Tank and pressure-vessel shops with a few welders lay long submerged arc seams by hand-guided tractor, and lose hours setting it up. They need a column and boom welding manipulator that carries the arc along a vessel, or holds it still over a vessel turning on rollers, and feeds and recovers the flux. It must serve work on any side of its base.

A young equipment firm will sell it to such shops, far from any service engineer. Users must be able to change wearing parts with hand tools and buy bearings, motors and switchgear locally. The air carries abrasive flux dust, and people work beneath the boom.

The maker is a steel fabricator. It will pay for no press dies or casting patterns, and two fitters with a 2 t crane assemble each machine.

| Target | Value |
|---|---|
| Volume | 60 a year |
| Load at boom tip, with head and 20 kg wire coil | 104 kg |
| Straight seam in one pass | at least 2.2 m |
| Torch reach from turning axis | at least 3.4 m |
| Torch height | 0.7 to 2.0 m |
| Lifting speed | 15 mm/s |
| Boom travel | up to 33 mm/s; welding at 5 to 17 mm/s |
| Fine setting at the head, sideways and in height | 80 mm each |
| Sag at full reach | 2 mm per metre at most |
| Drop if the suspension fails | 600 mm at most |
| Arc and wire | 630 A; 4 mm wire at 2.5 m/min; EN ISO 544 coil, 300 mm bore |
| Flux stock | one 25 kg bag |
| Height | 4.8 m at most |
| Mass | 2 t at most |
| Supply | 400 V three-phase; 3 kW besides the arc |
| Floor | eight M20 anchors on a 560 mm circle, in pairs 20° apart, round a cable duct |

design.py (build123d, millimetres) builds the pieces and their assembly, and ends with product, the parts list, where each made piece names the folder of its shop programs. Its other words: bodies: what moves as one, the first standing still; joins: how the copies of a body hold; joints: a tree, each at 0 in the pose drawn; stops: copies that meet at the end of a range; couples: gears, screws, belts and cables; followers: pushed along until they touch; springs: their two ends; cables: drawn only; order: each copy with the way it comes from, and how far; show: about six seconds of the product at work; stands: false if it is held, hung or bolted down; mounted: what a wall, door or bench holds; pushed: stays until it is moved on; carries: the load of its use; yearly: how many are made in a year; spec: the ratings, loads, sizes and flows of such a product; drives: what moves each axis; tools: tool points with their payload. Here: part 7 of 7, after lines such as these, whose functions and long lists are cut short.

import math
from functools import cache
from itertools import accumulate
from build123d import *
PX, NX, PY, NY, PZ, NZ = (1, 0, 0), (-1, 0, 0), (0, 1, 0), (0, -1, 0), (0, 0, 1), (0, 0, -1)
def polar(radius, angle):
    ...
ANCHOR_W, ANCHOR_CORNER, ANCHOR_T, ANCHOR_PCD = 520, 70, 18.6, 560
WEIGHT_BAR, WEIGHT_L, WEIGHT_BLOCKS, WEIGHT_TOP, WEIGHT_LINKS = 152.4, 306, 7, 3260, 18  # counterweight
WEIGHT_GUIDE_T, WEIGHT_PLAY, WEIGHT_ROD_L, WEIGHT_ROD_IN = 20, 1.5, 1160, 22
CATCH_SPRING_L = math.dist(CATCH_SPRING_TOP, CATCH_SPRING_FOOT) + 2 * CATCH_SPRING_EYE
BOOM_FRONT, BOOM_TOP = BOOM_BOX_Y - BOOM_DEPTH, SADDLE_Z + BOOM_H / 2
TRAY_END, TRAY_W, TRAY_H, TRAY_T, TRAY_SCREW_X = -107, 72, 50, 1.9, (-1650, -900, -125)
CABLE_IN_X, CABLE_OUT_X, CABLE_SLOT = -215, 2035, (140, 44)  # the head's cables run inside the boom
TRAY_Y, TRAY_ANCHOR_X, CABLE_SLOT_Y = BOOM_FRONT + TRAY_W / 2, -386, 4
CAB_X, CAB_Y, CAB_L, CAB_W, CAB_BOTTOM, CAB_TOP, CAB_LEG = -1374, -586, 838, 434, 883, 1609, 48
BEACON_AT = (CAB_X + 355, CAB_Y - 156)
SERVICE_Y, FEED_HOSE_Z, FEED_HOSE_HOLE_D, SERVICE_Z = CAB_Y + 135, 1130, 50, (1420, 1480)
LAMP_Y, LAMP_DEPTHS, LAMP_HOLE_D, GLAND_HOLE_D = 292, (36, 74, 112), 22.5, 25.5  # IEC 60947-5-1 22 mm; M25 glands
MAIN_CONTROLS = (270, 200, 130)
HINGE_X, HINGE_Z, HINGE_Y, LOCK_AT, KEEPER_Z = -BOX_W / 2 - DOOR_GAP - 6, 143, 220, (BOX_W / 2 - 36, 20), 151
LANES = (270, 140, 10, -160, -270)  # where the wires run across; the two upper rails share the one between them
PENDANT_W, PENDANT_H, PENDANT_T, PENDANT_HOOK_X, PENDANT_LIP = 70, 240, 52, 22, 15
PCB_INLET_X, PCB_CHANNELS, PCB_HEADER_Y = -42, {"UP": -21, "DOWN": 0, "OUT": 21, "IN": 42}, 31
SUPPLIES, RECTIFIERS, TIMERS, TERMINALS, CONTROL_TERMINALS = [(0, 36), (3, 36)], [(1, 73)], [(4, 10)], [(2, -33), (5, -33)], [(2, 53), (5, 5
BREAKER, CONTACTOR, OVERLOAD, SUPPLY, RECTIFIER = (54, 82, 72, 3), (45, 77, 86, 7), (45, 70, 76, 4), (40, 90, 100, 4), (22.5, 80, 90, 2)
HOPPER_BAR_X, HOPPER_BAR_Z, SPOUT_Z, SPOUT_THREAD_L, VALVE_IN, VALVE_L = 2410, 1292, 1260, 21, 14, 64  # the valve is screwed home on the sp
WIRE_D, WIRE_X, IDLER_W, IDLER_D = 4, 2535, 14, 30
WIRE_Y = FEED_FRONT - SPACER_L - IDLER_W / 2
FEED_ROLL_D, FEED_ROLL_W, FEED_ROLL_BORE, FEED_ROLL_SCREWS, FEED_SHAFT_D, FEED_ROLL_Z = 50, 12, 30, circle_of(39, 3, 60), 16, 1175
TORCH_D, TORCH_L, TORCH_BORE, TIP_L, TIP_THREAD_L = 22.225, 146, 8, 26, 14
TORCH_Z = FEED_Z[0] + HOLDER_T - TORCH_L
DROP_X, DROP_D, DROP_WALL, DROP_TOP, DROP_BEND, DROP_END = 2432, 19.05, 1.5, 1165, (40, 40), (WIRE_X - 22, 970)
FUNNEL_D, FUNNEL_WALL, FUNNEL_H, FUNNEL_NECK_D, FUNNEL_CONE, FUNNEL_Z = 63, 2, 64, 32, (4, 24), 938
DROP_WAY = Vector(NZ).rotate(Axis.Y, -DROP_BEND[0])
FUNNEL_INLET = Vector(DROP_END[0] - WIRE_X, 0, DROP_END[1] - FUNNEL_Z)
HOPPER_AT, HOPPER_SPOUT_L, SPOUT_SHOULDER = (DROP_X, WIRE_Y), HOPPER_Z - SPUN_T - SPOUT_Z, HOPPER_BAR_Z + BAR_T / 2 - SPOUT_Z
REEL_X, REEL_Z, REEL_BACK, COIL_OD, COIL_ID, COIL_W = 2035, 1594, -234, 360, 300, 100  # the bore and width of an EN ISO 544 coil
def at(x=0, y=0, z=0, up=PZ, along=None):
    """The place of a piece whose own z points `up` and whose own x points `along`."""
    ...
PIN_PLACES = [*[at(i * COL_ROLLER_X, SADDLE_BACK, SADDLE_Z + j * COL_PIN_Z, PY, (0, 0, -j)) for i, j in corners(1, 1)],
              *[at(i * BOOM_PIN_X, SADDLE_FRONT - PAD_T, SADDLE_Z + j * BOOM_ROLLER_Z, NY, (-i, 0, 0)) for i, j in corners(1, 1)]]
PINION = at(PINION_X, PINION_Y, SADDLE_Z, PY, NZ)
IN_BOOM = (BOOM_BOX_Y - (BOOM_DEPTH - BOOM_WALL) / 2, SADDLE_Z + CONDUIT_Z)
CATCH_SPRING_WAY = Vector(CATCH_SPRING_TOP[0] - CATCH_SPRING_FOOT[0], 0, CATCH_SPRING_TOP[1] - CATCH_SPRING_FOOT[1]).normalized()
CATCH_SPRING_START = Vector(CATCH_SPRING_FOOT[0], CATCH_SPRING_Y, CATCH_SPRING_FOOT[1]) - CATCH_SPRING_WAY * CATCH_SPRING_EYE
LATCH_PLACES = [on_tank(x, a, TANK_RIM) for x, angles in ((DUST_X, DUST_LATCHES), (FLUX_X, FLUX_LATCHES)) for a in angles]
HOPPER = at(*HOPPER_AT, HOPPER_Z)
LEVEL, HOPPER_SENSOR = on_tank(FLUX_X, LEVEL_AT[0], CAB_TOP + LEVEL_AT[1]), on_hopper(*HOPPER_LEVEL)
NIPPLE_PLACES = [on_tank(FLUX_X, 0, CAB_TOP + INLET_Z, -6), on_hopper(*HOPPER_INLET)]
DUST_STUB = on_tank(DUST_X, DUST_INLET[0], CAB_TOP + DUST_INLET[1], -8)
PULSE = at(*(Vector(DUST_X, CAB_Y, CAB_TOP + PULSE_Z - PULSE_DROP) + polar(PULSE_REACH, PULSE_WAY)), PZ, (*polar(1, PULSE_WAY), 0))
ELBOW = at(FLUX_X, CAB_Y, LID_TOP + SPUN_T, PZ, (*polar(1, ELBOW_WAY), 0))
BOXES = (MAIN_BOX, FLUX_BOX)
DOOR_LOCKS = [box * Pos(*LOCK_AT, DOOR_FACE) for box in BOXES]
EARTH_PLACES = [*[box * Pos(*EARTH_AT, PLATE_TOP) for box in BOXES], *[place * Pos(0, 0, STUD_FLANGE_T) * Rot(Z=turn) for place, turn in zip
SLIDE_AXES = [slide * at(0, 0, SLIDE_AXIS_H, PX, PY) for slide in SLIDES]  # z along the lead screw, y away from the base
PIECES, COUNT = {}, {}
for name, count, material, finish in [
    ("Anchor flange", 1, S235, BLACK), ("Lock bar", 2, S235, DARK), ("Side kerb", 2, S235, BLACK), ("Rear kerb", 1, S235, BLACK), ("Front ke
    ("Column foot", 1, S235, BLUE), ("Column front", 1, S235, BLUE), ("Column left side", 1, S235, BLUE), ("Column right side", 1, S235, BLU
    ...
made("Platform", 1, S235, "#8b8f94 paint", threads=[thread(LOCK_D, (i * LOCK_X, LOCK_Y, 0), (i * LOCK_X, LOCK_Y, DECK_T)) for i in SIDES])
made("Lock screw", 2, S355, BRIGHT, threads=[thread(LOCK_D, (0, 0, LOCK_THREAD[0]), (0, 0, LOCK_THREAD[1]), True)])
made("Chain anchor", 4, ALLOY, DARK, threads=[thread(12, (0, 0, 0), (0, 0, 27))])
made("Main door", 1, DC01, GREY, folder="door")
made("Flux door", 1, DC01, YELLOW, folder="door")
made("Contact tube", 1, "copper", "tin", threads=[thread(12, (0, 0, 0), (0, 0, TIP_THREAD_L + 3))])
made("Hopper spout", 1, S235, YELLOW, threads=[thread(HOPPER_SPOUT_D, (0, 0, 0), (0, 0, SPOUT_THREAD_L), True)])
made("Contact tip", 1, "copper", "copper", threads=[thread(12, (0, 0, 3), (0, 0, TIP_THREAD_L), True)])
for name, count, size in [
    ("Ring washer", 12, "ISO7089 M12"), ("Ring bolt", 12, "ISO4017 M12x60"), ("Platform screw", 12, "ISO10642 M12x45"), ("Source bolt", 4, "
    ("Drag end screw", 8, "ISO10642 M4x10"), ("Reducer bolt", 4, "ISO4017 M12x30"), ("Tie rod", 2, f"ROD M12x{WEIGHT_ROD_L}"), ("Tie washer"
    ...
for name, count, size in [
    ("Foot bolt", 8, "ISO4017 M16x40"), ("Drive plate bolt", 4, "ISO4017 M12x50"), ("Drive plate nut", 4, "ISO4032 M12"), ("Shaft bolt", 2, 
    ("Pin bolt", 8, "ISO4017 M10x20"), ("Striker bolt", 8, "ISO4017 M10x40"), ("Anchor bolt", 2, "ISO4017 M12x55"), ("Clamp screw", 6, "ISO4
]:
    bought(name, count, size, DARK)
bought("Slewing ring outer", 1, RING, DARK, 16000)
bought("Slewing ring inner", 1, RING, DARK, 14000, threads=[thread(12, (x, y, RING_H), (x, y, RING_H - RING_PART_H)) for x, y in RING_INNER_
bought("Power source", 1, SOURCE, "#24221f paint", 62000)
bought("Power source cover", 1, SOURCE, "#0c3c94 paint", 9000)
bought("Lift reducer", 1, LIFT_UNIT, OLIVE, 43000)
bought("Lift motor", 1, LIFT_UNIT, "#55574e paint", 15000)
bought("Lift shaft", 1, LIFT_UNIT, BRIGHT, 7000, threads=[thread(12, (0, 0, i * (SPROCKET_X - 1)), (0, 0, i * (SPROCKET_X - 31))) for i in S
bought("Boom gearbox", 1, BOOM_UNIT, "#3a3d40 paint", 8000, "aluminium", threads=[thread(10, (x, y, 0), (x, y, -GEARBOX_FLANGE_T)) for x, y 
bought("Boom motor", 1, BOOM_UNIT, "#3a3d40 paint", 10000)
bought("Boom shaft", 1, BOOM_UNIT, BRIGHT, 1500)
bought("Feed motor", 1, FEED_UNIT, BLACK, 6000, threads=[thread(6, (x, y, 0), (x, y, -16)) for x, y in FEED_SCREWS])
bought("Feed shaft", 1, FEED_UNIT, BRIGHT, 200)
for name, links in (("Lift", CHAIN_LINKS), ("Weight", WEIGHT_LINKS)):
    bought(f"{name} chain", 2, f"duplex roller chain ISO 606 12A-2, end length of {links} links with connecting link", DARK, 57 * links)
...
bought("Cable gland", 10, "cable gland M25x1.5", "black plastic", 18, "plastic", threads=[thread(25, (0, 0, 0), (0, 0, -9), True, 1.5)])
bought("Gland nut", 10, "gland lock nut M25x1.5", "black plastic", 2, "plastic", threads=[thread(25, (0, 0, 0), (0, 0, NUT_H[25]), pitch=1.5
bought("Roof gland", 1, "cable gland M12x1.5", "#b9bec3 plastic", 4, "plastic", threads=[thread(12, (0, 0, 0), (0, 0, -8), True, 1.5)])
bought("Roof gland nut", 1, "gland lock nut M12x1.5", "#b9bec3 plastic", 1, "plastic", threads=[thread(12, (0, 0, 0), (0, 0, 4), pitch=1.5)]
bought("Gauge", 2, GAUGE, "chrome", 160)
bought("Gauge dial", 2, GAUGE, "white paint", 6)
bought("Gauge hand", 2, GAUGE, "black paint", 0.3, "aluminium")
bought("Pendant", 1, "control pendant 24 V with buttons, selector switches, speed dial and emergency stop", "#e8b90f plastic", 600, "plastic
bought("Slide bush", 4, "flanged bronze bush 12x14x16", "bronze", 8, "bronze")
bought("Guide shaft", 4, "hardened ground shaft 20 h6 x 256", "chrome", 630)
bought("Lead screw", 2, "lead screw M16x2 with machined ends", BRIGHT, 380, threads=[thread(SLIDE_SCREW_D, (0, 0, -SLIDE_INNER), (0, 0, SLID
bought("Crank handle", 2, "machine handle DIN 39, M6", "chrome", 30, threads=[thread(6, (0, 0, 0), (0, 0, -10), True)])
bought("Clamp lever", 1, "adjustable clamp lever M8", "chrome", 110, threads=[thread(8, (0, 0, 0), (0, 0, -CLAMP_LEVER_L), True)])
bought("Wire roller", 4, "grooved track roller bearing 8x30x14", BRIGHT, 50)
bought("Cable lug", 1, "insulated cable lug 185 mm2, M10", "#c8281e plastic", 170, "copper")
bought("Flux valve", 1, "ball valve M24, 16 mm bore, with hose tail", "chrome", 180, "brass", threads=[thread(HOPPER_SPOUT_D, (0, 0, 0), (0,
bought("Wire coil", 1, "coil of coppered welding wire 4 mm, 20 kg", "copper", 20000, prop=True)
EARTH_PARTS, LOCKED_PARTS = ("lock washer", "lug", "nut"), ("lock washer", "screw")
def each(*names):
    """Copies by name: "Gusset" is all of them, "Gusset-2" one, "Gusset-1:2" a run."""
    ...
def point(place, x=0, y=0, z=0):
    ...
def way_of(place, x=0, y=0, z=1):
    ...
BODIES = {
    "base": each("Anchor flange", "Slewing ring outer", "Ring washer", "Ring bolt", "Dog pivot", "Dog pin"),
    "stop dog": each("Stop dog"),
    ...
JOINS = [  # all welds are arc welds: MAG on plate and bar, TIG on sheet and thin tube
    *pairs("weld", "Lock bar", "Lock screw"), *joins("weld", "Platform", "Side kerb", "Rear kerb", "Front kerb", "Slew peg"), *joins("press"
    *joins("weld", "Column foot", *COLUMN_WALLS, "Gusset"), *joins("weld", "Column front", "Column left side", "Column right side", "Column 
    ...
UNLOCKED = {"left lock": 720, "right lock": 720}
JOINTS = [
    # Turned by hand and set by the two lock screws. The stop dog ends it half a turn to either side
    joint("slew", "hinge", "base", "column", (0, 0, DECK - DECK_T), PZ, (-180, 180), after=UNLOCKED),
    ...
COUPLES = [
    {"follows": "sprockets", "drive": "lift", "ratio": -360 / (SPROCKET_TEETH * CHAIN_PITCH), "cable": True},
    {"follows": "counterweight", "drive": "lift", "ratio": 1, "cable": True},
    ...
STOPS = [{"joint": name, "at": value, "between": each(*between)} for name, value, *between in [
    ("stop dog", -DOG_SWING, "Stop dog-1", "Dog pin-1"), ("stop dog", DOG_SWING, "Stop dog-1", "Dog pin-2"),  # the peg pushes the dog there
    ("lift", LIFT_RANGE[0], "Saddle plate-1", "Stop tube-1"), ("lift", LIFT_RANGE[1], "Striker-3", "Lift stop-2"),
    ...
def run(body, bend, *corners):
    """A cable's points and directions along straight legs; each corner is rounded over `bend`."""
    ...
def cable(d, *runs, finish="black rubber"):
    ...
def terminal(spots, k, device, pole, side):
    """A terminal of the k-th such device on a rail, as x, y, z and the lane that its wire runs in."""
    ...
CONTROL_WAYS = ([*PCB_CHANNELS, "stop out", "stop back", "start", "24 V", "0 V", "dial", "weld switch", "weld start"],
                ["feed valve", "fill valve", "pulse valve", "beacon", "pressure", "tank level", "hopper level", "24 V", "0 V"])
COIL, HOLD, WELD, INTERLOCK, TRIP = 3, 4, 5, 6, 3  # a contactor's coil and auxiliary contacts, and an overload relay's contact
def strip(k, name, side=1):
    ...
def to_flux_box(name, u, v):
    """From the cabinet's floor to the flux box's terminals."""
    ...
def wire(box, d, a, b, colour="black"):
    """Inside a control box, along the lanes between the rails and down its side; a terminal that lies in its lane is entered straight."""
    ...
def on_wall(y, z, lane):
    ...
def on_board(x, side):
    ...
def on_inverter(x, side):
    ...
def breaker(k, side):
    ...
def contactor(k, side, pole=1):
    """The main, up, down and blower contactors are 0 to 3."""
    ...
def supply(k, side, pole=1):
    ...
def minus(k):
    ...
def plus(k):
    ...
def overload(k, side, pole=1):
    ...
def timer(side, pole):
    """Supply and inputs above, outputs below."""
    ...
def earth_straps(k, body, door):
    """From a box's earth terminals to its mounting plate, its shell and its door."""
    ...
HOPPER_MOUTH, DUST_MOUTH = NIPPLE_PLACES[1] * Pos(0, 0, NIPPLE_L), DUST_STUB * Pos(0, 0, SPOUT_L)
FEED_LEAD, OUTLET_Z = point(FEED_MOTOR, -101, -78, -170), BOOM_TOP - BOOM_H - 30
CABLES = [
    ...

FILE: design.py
    cable(4, run("head", 15, point(HOPPER_SENSOR, z=22), point(HOPPER_SENSOR, z=45), point(HOPPER_MOUTH, 0, -20, 20)),
          run("boom", 40, (2150, -460, 1420), (2065, -450, 1420), (2135, -380, 1085), (CABLE_OUT_X - 20, TRAY_Y, OUTLET_Z), (CABLE_OUT_X - 50, TRAY_Y, OUTLET_Z + 70), (CABLE_OUT_X - 130, IN_BOOM[0] + 6, IN_BOOM[1] + 16),
              (-170, IN_BOOM[0] + 6, IN_BOOM[1] + 16), (-190, TRAY_Y, BOOM_TOP + TRAY_H + 15), (-290, -360, BOOM_TOP + TRAY_H + 15), (-800, SERVICE_Y, FEED_HOSE_Z + 19), (-1010, SERVICE_Y, FEED_HOSE_Z + 19),
              (-1100, CAB_Y + 180, 1455), (-1725, CAB_Y + 150, 1455), *to_flux_box("hopper level", -9, -7))),
    cable(4, run("boom", 20, (*BEACON_AT, CAB_TOP - 14), (*BEACON_AT, 1530), (-1725, BEACON_AT[1], 1530), *to_flux_box("beacon", 0, -2))),
    # inside the main box: power
    *[wire(0, 6, a, b) for a, b in (
        (strip(0, "mains"), on_wall(MAIN_CONTROLS[2] - 6, LAMP_DEPTHS[-1], LANES[2])), (on_wall(MAIN_CONTROLS[2] + 6, LAMP_DEPTHS[-1], LANES[1]), breaker(0, -1)), (breaker(0, 1), contactor(0, 1)),
        (contactor(0, 1, 2), supply(0, 1)), (contactor(0, -1), contactor(1, 1)), (contactor(1, 1, 2), contactor(2, 1)), (contactor(0, -1, 0), on_inverter(-20, 1)),
        (contactor(0, -1, 2), strip(0, "flux")), (contactor(1, -1), contactor(2, -1)), (contactor(2, -1, 2), overload(0, -1)), (overload(0, 1), strip(0, "lift")), (on_inverter(20, -1), strip(0, "boom")))],
    *[wire(0, 3, a, b) for a, b in ((overload(0, 1, 2), terminal(RECTIFIERS, 0, RECTIFIER, 0, 1)), (terminal(RECTIFIERS, 0, RECTIFIER, 0, -1), strip(0, "brake")))],
    # stop circuit, weld start and directions
    *[wire(0, 2, a, b, "blue") for a, b in (
        (plus(0), on_wall(MAIN_CONTROLS[1] - 6, LAMP_DEPTHS[-1], LANES[1])), (on_wall(MAIN_CONTROLS[1] + 6, LAMP_DEPTHS[-1], 240), strip(0, "stop out")),
        (strip(0, "stop back"), contactor(0, 1, HOLD)), (contactor(0, -1, HOLD), strip(0, "start")), (strip(0, "start"), contactor(0, 1, COIL)), (contactor(0, -1, COIL), minus(0)),
        (contactor(0, -1, HOLD), strip(0, "24 V")), (minus(0), strip(0, "0 V")), (strip(0, "24 V"), on_board(PCB_INLET_X - 4, -1)), (strip(0, "0 V"), on_board(PCB_INLET_X + 4, -1)),
        (strip(0, "weld start"), contactor(0, 1, WELD)), (contactor(0, -1, WELD), strip(0, "weld switch")),
        *[(strip(0, name), on_board(x, -1)) for name, x in PCB_CHANNELS.items()],
        *[(on_board(x, 1), to) for x, to in zip(PCB_CHANNELS.values(), (contactor(2, -1, INTERLOCK), contactor(1, -1, INTERLOCK), on_inverter(8, 1), on_inverter(20, 1)))],
        (contactor(2, 1, INTERLOCK), contactor(1, 1, COIL)), (contactor(1, 1, INTERLOCK), contactor(2, 1, COIL)), *[(contactor(k, -1, COIL), overload(0, -1, TRIP)) for k in (1, 2)],
        (overload(0, 1, TRIP), minus(0)), (strip(0, "dial"), on_inverter(0, -1)),
        (plus(0), on_wall(MAIN_CONTROLS[0] + 6, LAMP_DEPTHS[-1], 290)), (on_wall(MAIN_CONTROLS[0] - 6, LAMP_DEPTHS[-1], 260), minus(0)))],
    # inside the flux box
    *[wire(1, 6, a, b) for a, b in ((strip(1, "mains"), breaker(1, -1)), (breaker(1, 1), contactor(3, 1)), (contactor(3, 1, 2), supply(1, 1)),
                                    (contactor(3, -1), overload(1, 1)), (overload(1, -1), strip(1, "blower")))],
    *[wire(1, 2, a, b, "blue") for a, b in (
        (plus(1), timer(1, 0)), (minus(1), timer(1, 1)), (plus(1), strip(1, "24 V")), (minus(1), strip(1, "0 V")),
        *[(strip(1, name), timer(1, pole)) for pole, name in enumerate(CONTROL_WAYS[1][4:7], 2)], *[(timer(-1, pole), strip(1, name)) for pole, name in enumerate(CONTROL_WAYS[1][:4], 1)],
        (timer(-1, 0), overload(1, -1, TRIP)), (overload(1, 1, TRIP), contactor(3, -1, COIL)), (contactor(3, 1, COIL), minus(1)),
        *[lead for pole, z in enumerate(LAMP_DEPTHS, 5) for lead in ((timer(-1, pole), on_wall(LAMP_Y + 5, z, 308)), (on_wall(LAMP_Y - 5, z, 275), minus(1)))],
        *[lead for pole, z in enumerate(LAMP_DEPTHS[::2], 5) for lead in ((plus(1), on_wall(LAMP_Y, z - 5, 280)), (on_wall(LAMP_Y, z + 5, 280), timer(1, pole)))])],
    *earth_straps(0, "column", "main door"), *earth_straps(1, "boom", "flux door"),
]


# ---------------------------------------------------------------- order of assembly
def put(way, travel, *names, **more):
    return {"put": each(*names), "from": list(way), "travel": travel, **more}


def put_along(path, *names):
    return {"put": each(*names), "path": [list(move) for move in path]}


def group(name, first, *steps):
    return {"group": name, "steps": [{"put": each(first)}, *steps]}


def one_by_one(name, places, travel, per_place=1, first=1, way=PZ):
    """Puts the copies at each place along that place's own `way`."""
    return [put(way_of(place, *way), travel, f"{name}-{first + per_place * k}:{first + per_place * (k + 1) - 1}") for k, place in enumerate(places)]


def roller_unit(k, place):
    out, back = way_of(place), way_of(place, z=-1)
    return [group(f"roller unit {k}", f"Guide roller-{k}", put(out, 45, f"Bearing inner ring-{k}", f"Bearing outer ring-{k}"), put(out, 10, f"Circlip-{k}"),
                  put(back, 45, f"Roller pin-{k}"), put(out, 15, f"Pin washer-{k}"), put(out, 15, f"Pin lock washer-{k}"), put(out, 30, f"Pin bolt-{k}")),
            put(out, 70, f"@roller unit {k}"), put(back, 35, f"Pin nut-{k}")]


def earthed(k, travel):
    return [put(way_of(EARTH_PLACES[k - 1]), travel, f"Earth {part}-{k}") for part in EARTH_PARTS]


def fitted_box(k, name, rails, *devices):
    """The mounting plate is built up on the bench."""
    out = way_of(BOXES[k - 1])
    earth = [put(way_of(BOXES[k - 1], z=-1), 20, f"Earth stud-{k}"), *earthed(k, 20)]
    return [group(f"{name} panel", f"Mounting plate-{k}", *earth, put(out, 20, f"Top-hat rail-{rails[0]}:{rails[1]}"),
                  *[put(out, 15, f"Rail {part}-{2 * rails[0] - 1}:{2 * rails[1]}") for part in LOCKED_PARTS], put(out, 30, *devices)),
            put(out, 180, f"Spacer-{4 * k - 3}:{4 * k}"), put(out, 180, f"@{name} panel"), put(out, 180, f"Box screw-{4 * k - 3}:{4 * k}")]


def box_shell(k, name, *more):
    box = BOXES[k - 1]
    return group(f"{name} box", f"{name.title()} box", put(way_of(box), 170, f"Keeper-{k}", f"Weld stud-{k}"), *earthed(k + 2, 170), put(way_of(box), 20, f"Box rim-{k}"),
                 put(way_of(box, -1, 0, 0), 30, f"Hinge pin-{2 * k - 1}:{2 * k}"), *more)


def hung_door(k, name):
    box, lock, pair = BOXES[k - 1], DOOR_LOCKS[k - 1], f"{2 * k - 1}:{2 * k}"
    out, back = way_of(box), way_of(box, z=-1)
    return [group(f"{name} door", f"{name.title()} door", put(way_of(box, -1, 0, 0), 30, f"Hinge socket-{pair}"), put(back, 40, f"Weld stud-{k + 2}"), *earthed(k + 4, 40),
                  put(back, 40, f"Door gasket-{k}"), put(back, 15, f"Door lock nut-{pair}")),
            put(PZ, 30, f"@{name} door", turn={"at": point(box, HINGE_X, 0, HINGE_Z), "axis": list(NZ), "angle": 100}),
            put(out, 40, f"Door lock-{k}", f"Door handle-{k}", turn={"at": point(lock), "axis": out, "angle": -90}), put(out, 10, f"Door lock screw-{pair}")]


def built_slide(k, way):
    back = [-v for v in way]
    return [put(PX, 20, f"Slide base-{k}"), put(PX, 30, f"Slide screw-{4 * k - 3}:{4 * k}"),
            group(f"slide {k}", f"Carriage-{k}", put(way, 260, f"Lead screw-{k}"), put(way, 200, f"Guide shaft-{2 * k - 1}:{2 * k}"),
                  put(back, 30, f"Slide bush-{2 * k - 1}"), put(way, 60, f"Slide bush-{2 * k}"), put(back, 30, f"End block-{2 * k - 1}"), put(way, 60, f"End block-{2 * k}"),
                  put(way, 35, f"Handwheel-{k}"), put(way_of(SLIDE_AXES[k - 1], 1, 0, 0), 60, f"Handwheel pin-{k}"), put(way, 15, f"Crank handle-{k}")),
            put(PX, 60, f"@slide {k}"), put(NX, 30, f"End block screw-{4 * k - 3}:{4 * k}")]


ORDER = [
    {"put": each("Anchor flange")}, put(PZ, 70, "Slewing ring outer", "Slewing ring inner"), put(PZ, 30, "Ring washer"), put(PZ, 80, "Ring bolt"),
    put(PZ, 40, "Dog pin", "Stop dog"), put(PZ, 50, "Dog pivot"),
    group("platform", "Platform", put(PZ, 30, "Side kerb"), put(PZ, 30, "Rear kerb", "Front kerb"), put(NZ, 30, "Slew peg")), put(PZ, 70, "@platform"), put(PZ, 50, "Platform screw", "Platform grommet"),
    *[step for k in (1, 2) for step in (group(f"lock {k}", f"Lock screw-{k}", put(PZ, 30, f"Lock bar-{k}")), put(PZ, 130, f"@lock {k}"))],
    # column
    group("column", "Column back", put(NY, 30, "Column left side", "Column right side"), put(NY, 220, "Weight floor"), put(NY, 30, "Column front"), put(NX, 40, "Column rail-1"), put(PX, 40, "Column rail-2"),
          put(NZ, 30, "Column foot"), put(NX, 150, "Gusset-1", "Column ear-1", "Lift stop", "Drag chain bracket"), put(PX, 150, "Gusset-2", "Column ear-2"), put(PY, 100, "Gusset-3:4"),
          put(PZ, 30, "Drag chain block-2"), put(NY, 30, "Stop block"), put(PZ, 30, "Stop tube-1:2")),
    put(PZ, 150, "@column"), put(PZ, 50, "Foot bolt"), put(PX, 50, "Limit switch-1:2"), put(PX, 50, "Switch screw-1:4"), put(PY, 20, "Column grommet"),
    group("counterweight", "Weight block-1", put(NZ, 30, "Stop tube-3:14"), put(PZ, 30, "Weight guide-1"), *[put(PZ, 30, f"Weight block-{k}") for k in range(2, WEIGHT_BLOCKS)], put(PZ, 30, "Weight guide-2"),
          put(PZ, 30, f"Weight block-{WEIGHT_BLOCKS}"), put(PZ, WEIGHT_ROD_L, "Tie rod"), put(PZ, 40, "Chain anchor-1:2"), put(NZ, 40, "Tie washer"), put(NZ, 40, "Tie nut-1:2"),
          put(NZ, 40, "Tie nut-3:4"), {"put": each("Weight chain"), "in_place": "threaded"}),
    put(PZ, 2300, "@counterweight"),  # counterweight and saddle hang on the crane until the chains are linked over the sprockets
    # saddle
    {"group": "saddle", "steps": [
        {"put": each("Saddle plate")}, put(NY, 20, "Roller pad"), put(PY, 30, "Drag chain block-1", "Gearbox dowel"), put(PZ, 60, "Rocker lug"),
        group("rocker", "Rocker beam", put(NZ, 30, "Rocker toe"), put(PZ, 30, "Rocker web"), put(PZ, 30, "Chain anchor-3:4"), put(NZ, 20, "Anchor lock washer"), put(NZ, 60, "Anchor bolt"),
              put(NZ, 30, "Crush tube"), put(NZ, 30, "Catch hook"), put(PZ, 190, "Hook screw"), put(NY, 30, "Rocker bolt")),
        put(PZ, 230, "@rocker"), put(NX, 60, "Rocker pin-1"), put(PX, 60, "Rocker pin-2"), put(PZ, 80, "Rocker set screw"), put(NY, 20, "Spring nut"), put(NY, 30, "Catch spring"), put(NY, 45, "Spring screw"),
        *[step for k, place in enumerate(PIN_PLACES) for step in roller_unit(k + 1, place)],
        put(NY, 80, "Buffer-1", "Limit switch-3:4"), put(NY, 80, "Buffer screw-1:2", "Switch screw-5:8"), put(PY, 30, "Drag chain end-2"), put(PY, 60, "Drag end screw-3:4")]},
    put(PZ, 3150, "@saddle"), group("lower striker", "Striker-1", put(PZ, 30, "Striker stay-1")), group("upper striker", "Striker-3", put(NZ, 30, "Striker stay-2")),
    put(NX, 260, "@lower striker"), put(PX, 260, "Striker-2"), put(NZ, 45, "Striker bolt-1:4"), put(NX, 260, "@upper striker"), put(PX, 260, "Striker-4"), put(PZ, 70, "Drag chain arm"), put(PZ, 70, "Striker bolt-5:8"),
    put(PZ, 30, "Drag chain end-3"), put(PZ, 60, "Drag end screw-5:6"), put(NY, 30, "Drag chain end-1"), put(NY, 60, "Drag end screw-1:2"),
    # lift drive
    put(PZ, 30, "Drive plate"), put(PZ, 60, "Drive plate bolt"), put(NZ, 30, "Drive plate nut"), put(PZ, 30, "Lift reducer", "Lift motor", "Lift shaft"), put(PZ, 20, "Reducer lock washer"), put(PZ, 40, "Reducer bolt"),
    put(PZ, 30, "Sprocket key"), *[step for k, way in ((1, NX), (2, PX)) for step in (put(way, 70, f"Sprocket-{k}"), put(way, 20, f"Shaft washer-{k}"), put(way, 20, f"Shaft lock washer-{k}"), put(way, 40, f"Shaft bolt-{k}"))],
    {"put": each("Lift chain"), "in_place": "threaded"},
    # boom
    group("boom", "Boom rail plate", put(PZ, 30, "Boom rail-2"), put(NZ, 30, "Boom rail-1"), put(NY, 110, "Boom top", "Boom bottom"), put(NY, 110, "Diaphragm"), put(PX, 2300, "Conduit"), put(NY, 20, "Boom front"),
          put(PX, 30, "Tip plate"), put(NY, 30, "Hanger boss", "Pipe seat"), put(PY, 40, "Rack"), put(PY, 50, "Rack screw"), put(PY, 40, "Buffer-3"), put(PY, 45, "Buffer screw-5:6")),
    put(PX, 2200, "@boom"), put(PY, 40, "Buffer-2"), put(PY, 45, "Buffer screw-3:4"),
    {"group": "boom drive", "steps": [{"put": each("Boom gearbox", "Boom motor", "Boom shaft")}, put(NY, 90, "Gearbox plate"), put(NY, 90, "Gearbox screw"), put(NZ, 140, "Pinion key"), put(NY, 60, "Pinion"),
                                      put(way_of(PINION, 0, 1, 0), 120, "Pinion set screw")]},
    put(PY, 300, "@boom drive"), put(PY, 250, "Gearbox lock washer"), put(PY, 250, "Gearbox bolt"),
    put(NY, 90, "Chain tray"), put(PZ, 60, "Tray lock washer"), put(PZ, 60, "Tray screw", "Drag chain end-4"), put(PZ, 60, "Drag end screw-7:8"), put(PZ, 60, "Inlet grommet"), put(NZ, 20, "Outlet grommet"),
    put(NY, 30, "Boom pipe"), put(NY, 30, "Pipe clamp"), put(NY, 60, "Clamp screw"),
    *[put(way, 30, f"Hose {part}-{pair}") for way, pair in ((NX, "1:2"), (PX, "3:4")) for part in ("cuff", "clip")], put(NY, 60, "Shelf"), put(NY, 220, "Shelf lock washer"), put(NY, 220, "Shelf screw"),

    # flux unit
    {"group": "flux unit", "steps": [
        {"put": each("Long frame rail-1")}, put(NX, 30, "Frame post-1"), put(PX, 30, "Frame post-3"), put(PY, 30, "Cross frame rail-1:2"), put(PY, 30, "Frame post-2", "Frame post-4"),
        put(PY, 60, "Long frame rail-2"), put(PZ, 700, "Cabinet floor"), put(PZ, 60, "Long frame rail-3:4"), put(PZ, 60, "Cross frame rail-3:4"), put(PY, 30, "Hanger"), put(NZ, 80, "Spout-5"),
        group("tanks", "Dust tank", put(way_of(PULSE, 1, 0, 0), 50, "Pulse pipe"), put(way_of(DUST_STUB), 30, "Spout-3"),
              group("roof", "Cabinet roof", put(NZ, 20, "Filter nut")), put(NZ, 100, "@roof"), put(PZ, 400, "Flux tank"), put(PZ, 140, "Screen ledge"),
              put(PX, 30, "Hose nipple-1"), put(NZ, 30, "Flux cone", "Spout-2", "Spout-4"), put(NZ, 30, "Spout-1")),
        put(PZ, 230, "@tanks"), put(NY, 20, "Rivet nut-1:8"), put(PY, 20, "Rivet nut-9:16"), put(NX, 20, "Rivet nut-17:22"), put(PX, 20, "Rivet nut-23:28"),
        put(PY, 20, "Back panel"), put(PY, 20, "Panel lock washer-9:16"), put(PY, 20, "Panel screw-9:16")]},
    put(NY, 60, "@flux unit"), put(NY, 45, "Hanger bolt"),
    group("chamber", "Chamber base", put(PZ, 30, "Chamber shell"), put(PZ, 30, "Chamber lid"), put(PZ, 310, "Dip tube"), put(PZ, 60, "Valve seal"), put(PZ, 60, "Fill valve", "Air fitting"), put(PZ, 25, "Valve screw")),
    put(NY, 450, "Air set"), put(PZ, 20, "Air set lock washer"), put(PZ, 20, "Air set screw"), put(NY, 400, "@chamber", "Blower"),
    put_along([(0, 0, 430), (0, -400, 0)], "Chamber screw"), *[put_along([(0, 0, 20), (0, -350, 0)], name) for name in ("Blower lock washer", "Blower screw")],
    put(PZ, 520, "Dust filter"), put(PZ, 400, "Filter screw"), put(NZ, 80, "Drain cap"), put(way_of(LEVEL), 35, "Level sensor-1"), put(way_of(LEVEL, z=-1), 30, "Sensor nut-1"), put(PZ, 20, "Lid seal"),
    put(NY, 20, "Sight frame", "Sight glass"), put(NY, 20, "Sight screw"), put(PY, 20, "Sight nut"),
    group("slag basket", "Slag screen", put(PZ, 20, "Screen rim"), put(PZ, 60, "Screen bail")), put(PZ, 150, "@slag basket"),
    group("flux lid", "Flux lid", put(PZ, 30, "Lid elbow")), put(PZ, 30, "@flux lid", "Dust lid"),
    *[put(way_of(ELBOW, 1, 0, 0), 30, f"Elbow {part}") for part in ("cuff", "clip")], put(PX, 30, "Hose cuff-5"), put(PX, 30, "Hose clip-5"),
    *one_by_one("Latch", LATCH_PLACES, 25), *one_by_one("Latch rivet", LATCH_PLACES, 15, 2),
    put(PZ, 30, "Beacon", "Beacon lens"), put(NZ, 25, "Panel nut-7"), put(PZ, 12, "Roof gland"), put(NZ, 20, "Roof gland nut"),
    put(PX, 20, "Hose panel"), put(PX, 20, "Panel lock washer-23:28"), put(PX, 20, "Panel screw-23:28", "Cable gland-9:10", "Hose grommet"), put(NX, 20, "Gland nut-9:10"),
    put(NX, 20, "Box panel"), put(NX, 20, "Panel lock washer-17:22"), put(NX, 20, "Panel screw-17:22"),
    box_shell(2, "flux"), put(NX, 30, "@flux box"), put(NX, 20, "Box grommet"),
    *fitted_box(2, "flux", (4, 6), "Breaker-2", "Contactor-4", "Cycle timer", "Blower overload relay", "Terminal strip-2", "Control strip-2", "Control supply-2"), put_along([(55, 0, 0), (0, -350, 0)], "Box nut"),
    put(NY, 60, "Red lamp", "Amber lamp-1", "Green lamp"), put(PY, 50, "Panel nut-1:3"), *[put(NY, 60, f"Gauge-{k}", f"Gauge dial-{k}", f"Gauge hand-{k}") for k in (1, 2)], put(NY, 15, "Gauge screw"),
    put_along([(0, 35, 0), (-170, 0, 0)], "Gauge nut"),
    *hung_door(2, "flux"), put(NY, 20, "Front panel"), put(NY, 20, "Panel lock washer-1:8"), put(NY, 20, "Panel screw-1:8"),
    # main box and power source
    box_shell(1, "main", put(NX, 20, "Pendant hook")), put(PY, 30, "@main box"),
    *fitted_box(1, "main", (1, 3), "Breaker-1", "Contactor-1", "Control supply-1", "Contactor-2", "Contactor-3", "Overload relay", "Brake rectifier", "Terminal strip-1", "Control strip-1"),
    put(PY, 180, "Inverter", "Standoff"), put(PY, 180, "Inverter screw", "Relay board"), put(PY, 180, "Board screw"),
    put(NX, 60, "Amber lamp-2", "Emergency stop", "Isolator"), put(PX, 50, "Panel nut-4:6"), put(NZ, 20, "Cable gland-1:8"), put(PZ, 15, "Gland nut-1:8"),
    *hung_door(1, "main"), group("pendant", "Pendant", put(PX, 15, "Pendant magnet")), put_along([(0, 0, PENDANT_LIP + 1), (-70, 0, 0)], "@pendant"),
    put(PZ, 60, "Power source", "Power source cover"), put(PZ, 30, "Source lock washer"), put(PZ, 30, "Source bolt"),
    # slides and welding head
    *built_slide(1, PY), *built_slide(2, PZ),
    group("arm", "Arm flange", put(PX, 30, "Arm plate"), put(NZ, 30, "Arm rib")),
    put(PX, 40, "@arm"), put(PX, 35, "Arm screw"), put(PZ, 40, "Insulator clamp"), put(PZ, 20, "Insulator washer"), put(PZ, 70, "Insulator screw", "Stop pin", "Clamp nut"),
    put(PY, 20, "Clamp washer"), put(PY, 100, "Clamp lever"),
    group("head", "Feed plate", group("spindle", "Pivot block", put(PZ, 30, "Pivot spindle")), put(PY, 30, "@spindle"), put(PY, 20, "Motor pad"), put(PY, 60, "Feed motor", "Feed shaft"),
          put(NY, 40, "Feed plate screw", "Motor sleeve"), put(NY, 40, "Feed motor screw"), put(NX, 20, "Feed key"), put(NY, 40, "Feed hub"), put(NX, 30, "Feed clip"),
          put(NY, 20, "Feed roll"), put(NY, 30, "Feed roll screw"),
          put(NY, 40, "Spacer-9:10", "Straightener slide"), put(NY, 40, "Wire roller-1:2", "Setting screw"), put(PX, 20, "Jack plate"), put(PX, 30, "Jack plate screw"), put(PX, 30, "Star knob-1"),
          put(NY, 45, "Straightener screw"), put(NY, 45, "Torch holder", "Pressure lever"), put(NY, 60, "Holder screw", "Lever pivot", "Roller washer-1:2"), put(NY, 40, "Wire roller-3:4"),
          put(NY, 40, "Roller washer-3:4"), put(NY, 40, "Roller screw"), put(PX, 50, "Feed spring"), put(PX, 30, "Pressure washer"), put(PX, 80, "Pressure screw"), put(NZ, 50, "Contact tube"), put(NZ, 25, "Contact tip"), put(NY, 25, "Torch set screw"),
          group("nozzles", "Nozzle bar", put(NY, 20, "Bar insert-1:2"), group("suction", "Suction tube", put(NZ, 20, "Suction mouth")), group("funnel", "Flux pipe", put(DROP_WAY, 40, "Flux funnel")),
                put(NZ, 60, "@suction", "@funnel"), put(NY, 25, "Nozzle set screw")),
          put(NZ, 240, "@nozzles"), put(NY, 30, "Hopper bar", "Cable lug"), put(NY, 20, "Bar washer", "Lug lock washer", "Bar insert-3"), put(NY, 65, "Bar screw", "Lug screw"),
          put(NY, 30, "Cable clip"), put(NY, 30, "Clip lock washer"), put(NY, 30, "Clip screw")),
    put(NZ, 110, "@head"), put(PZ, 30, "Pivot collar"), put((*polar(1, 135), 0), 90, "Collar pin"),
    group("hopper", "Hopper", put(NZ, 20, "Hopper spout"), put(way_of(NIPPLE_PLACES[1]), 40, "Hose nipple-2"), put(PZ, 20, "Hopper flange"), put(way_of(HOPPER_SENSOR), 35, "Level sensor-2"),
          put(way_of(HOPPER_SENSOR, z=-1), 30, "Sensor nut-2"), put(PZ, 20, "Hopper filter"), put(PZ, 20, "Hopper lid"), put(PZ, 20, "Lid screw")),
    put(PZ, 90, "@hopper"), put(NY, 30, "Star knob-2"), put(NZ, 20, "Flux valve"), *[put(way_of(NIPPLE_PLACES[1]), 30, f"Hose {part}-6") for part in ("cuff", "clip")],
    # wire reel
    group("reel stand", "Reel foot", put(PZ, 30, "Reel post"), put(PZ, 50, "Reel rib"), put(NY, 30, "Reel spindle")), put(PZ, 30, "@reel stand"), put(PZ, 25, "Reel foot screw"),
    group("reel", "Reel spider-1", put(PY, 20, "Reel hoop-1"), put(NY, 30, "Reel pin", "Reel hub"), put(PY, 20, "Hub screw"), put(NY, 120, "Wire coil"),
          group("reel cover", "Reel spider-2", put(NY, 20, "Reel hoop-2")), put(NY, 20, "@reel cover"), put(NY, 20, "Reel lock washer"), put(NY, 20, "Reel screw")),
    put(NY, 170, "@reel"), put(NY, 40, "Brake washer"), put(NY, 40, "Brake spring"), put(NY, 40, "Brake nut"),
]

product = {
    "name": "Column and boom welding manipulator",
    "yearly": 60,
    "pieces": PIECES, "bodies": BODIES, "joins": JOINS, "joints": JOINTS, "couples": COUPLES, "stops": STOPS, "cables": CABLES, "order": ORDER,
    "followers": [{"joint": "stop dog", "between": ["Stop dog-1", "Slew peg-1"], "pushed": True}],
    "springs": [{"copy": "Catch spring-1", "from": ["saddle", list(CATCH_SPRING_START)], "to": ["rocker", list(CATCH_SPRING_START + CATCH_SPRING_WAY * CATCH_SPRING_L)]}],
    "drives": [  # the gearboxes' rated output, 820, 120 and 25 N m, at the pitch radius; the slip clutch and the current limits set the peaks
        {"joint": "lift", "by": ["Lift motor-1", "Lift shaft-1"], "rated": 10000, "peak": 14000, "speed": 15, "brake": True},
        {"joint": "boom", "by": ["Boom motor-1", "Boom shaft-1"], "rated": 4000, "peak": 6000, "speed": 33},
        {"joint": "wire feed", "by": ["Feed motor-1", "Feed shaft-1"], "rated": 25, "peak": 45, "speed": 120},
    ],
    "tools": [{"on": "Tip plate-1", "at": [WIRE_X, WIRE_Y, TORCH_Z - TIP_L], "payload_kg": 104}],
    "carries": [{"on": ["Tip plate-1"], "newtons": 1020}],
    "show": [
        {"move": {**UNLOCKED, "lift": 600}, "seconds": 1},
        {"move": {"slew": 25, "boom": -550}, "seconds": 1},
        {"move": {"left lock": 0, "right lock": 0, "lift": -250, "height screw": 1800, "cross screw": -1800}, "seconds": 1},
        {"move": {"boom": 750, "wire feed": 1440, "reel": 1440 * FEED_ROLL_D / COIL_OD}, "seconds": 2.5, "steady": True},
        {"move": {**UNLOCKED, "lift": 0, "height screw": 0, "cross screw": 0}, "seconds": 0.7},
        {"move": {"slew": 0, "boom": 0}, "seconds": 0.8},
    ],
    "spec": {"grams": 1800000, "volts": 400, "watts": 3000, "mates": [["Anchor flange-1", f"PCD {ANCHOR_PCD}"]],
             "flows": [{"of": "flux", "in": point(HOPPER, z=-8), "out": [*HOPPER_AT, SPOUT_Z + VALVE_IN + 8], "bore": 15},  # by gravity, from the hopper to its valve and from the hose to the funnel
                       {"of": "flux", "in": [*HOPPER_AT, DROP_TOP - 3], "out": point(at(WIRE_X, WIRE_Y, FUNNEL_Z), *FUNNEL_INLET), "bore": 15}]},
    "stands": False, "mounted": ["Anchor flange-1"],
}
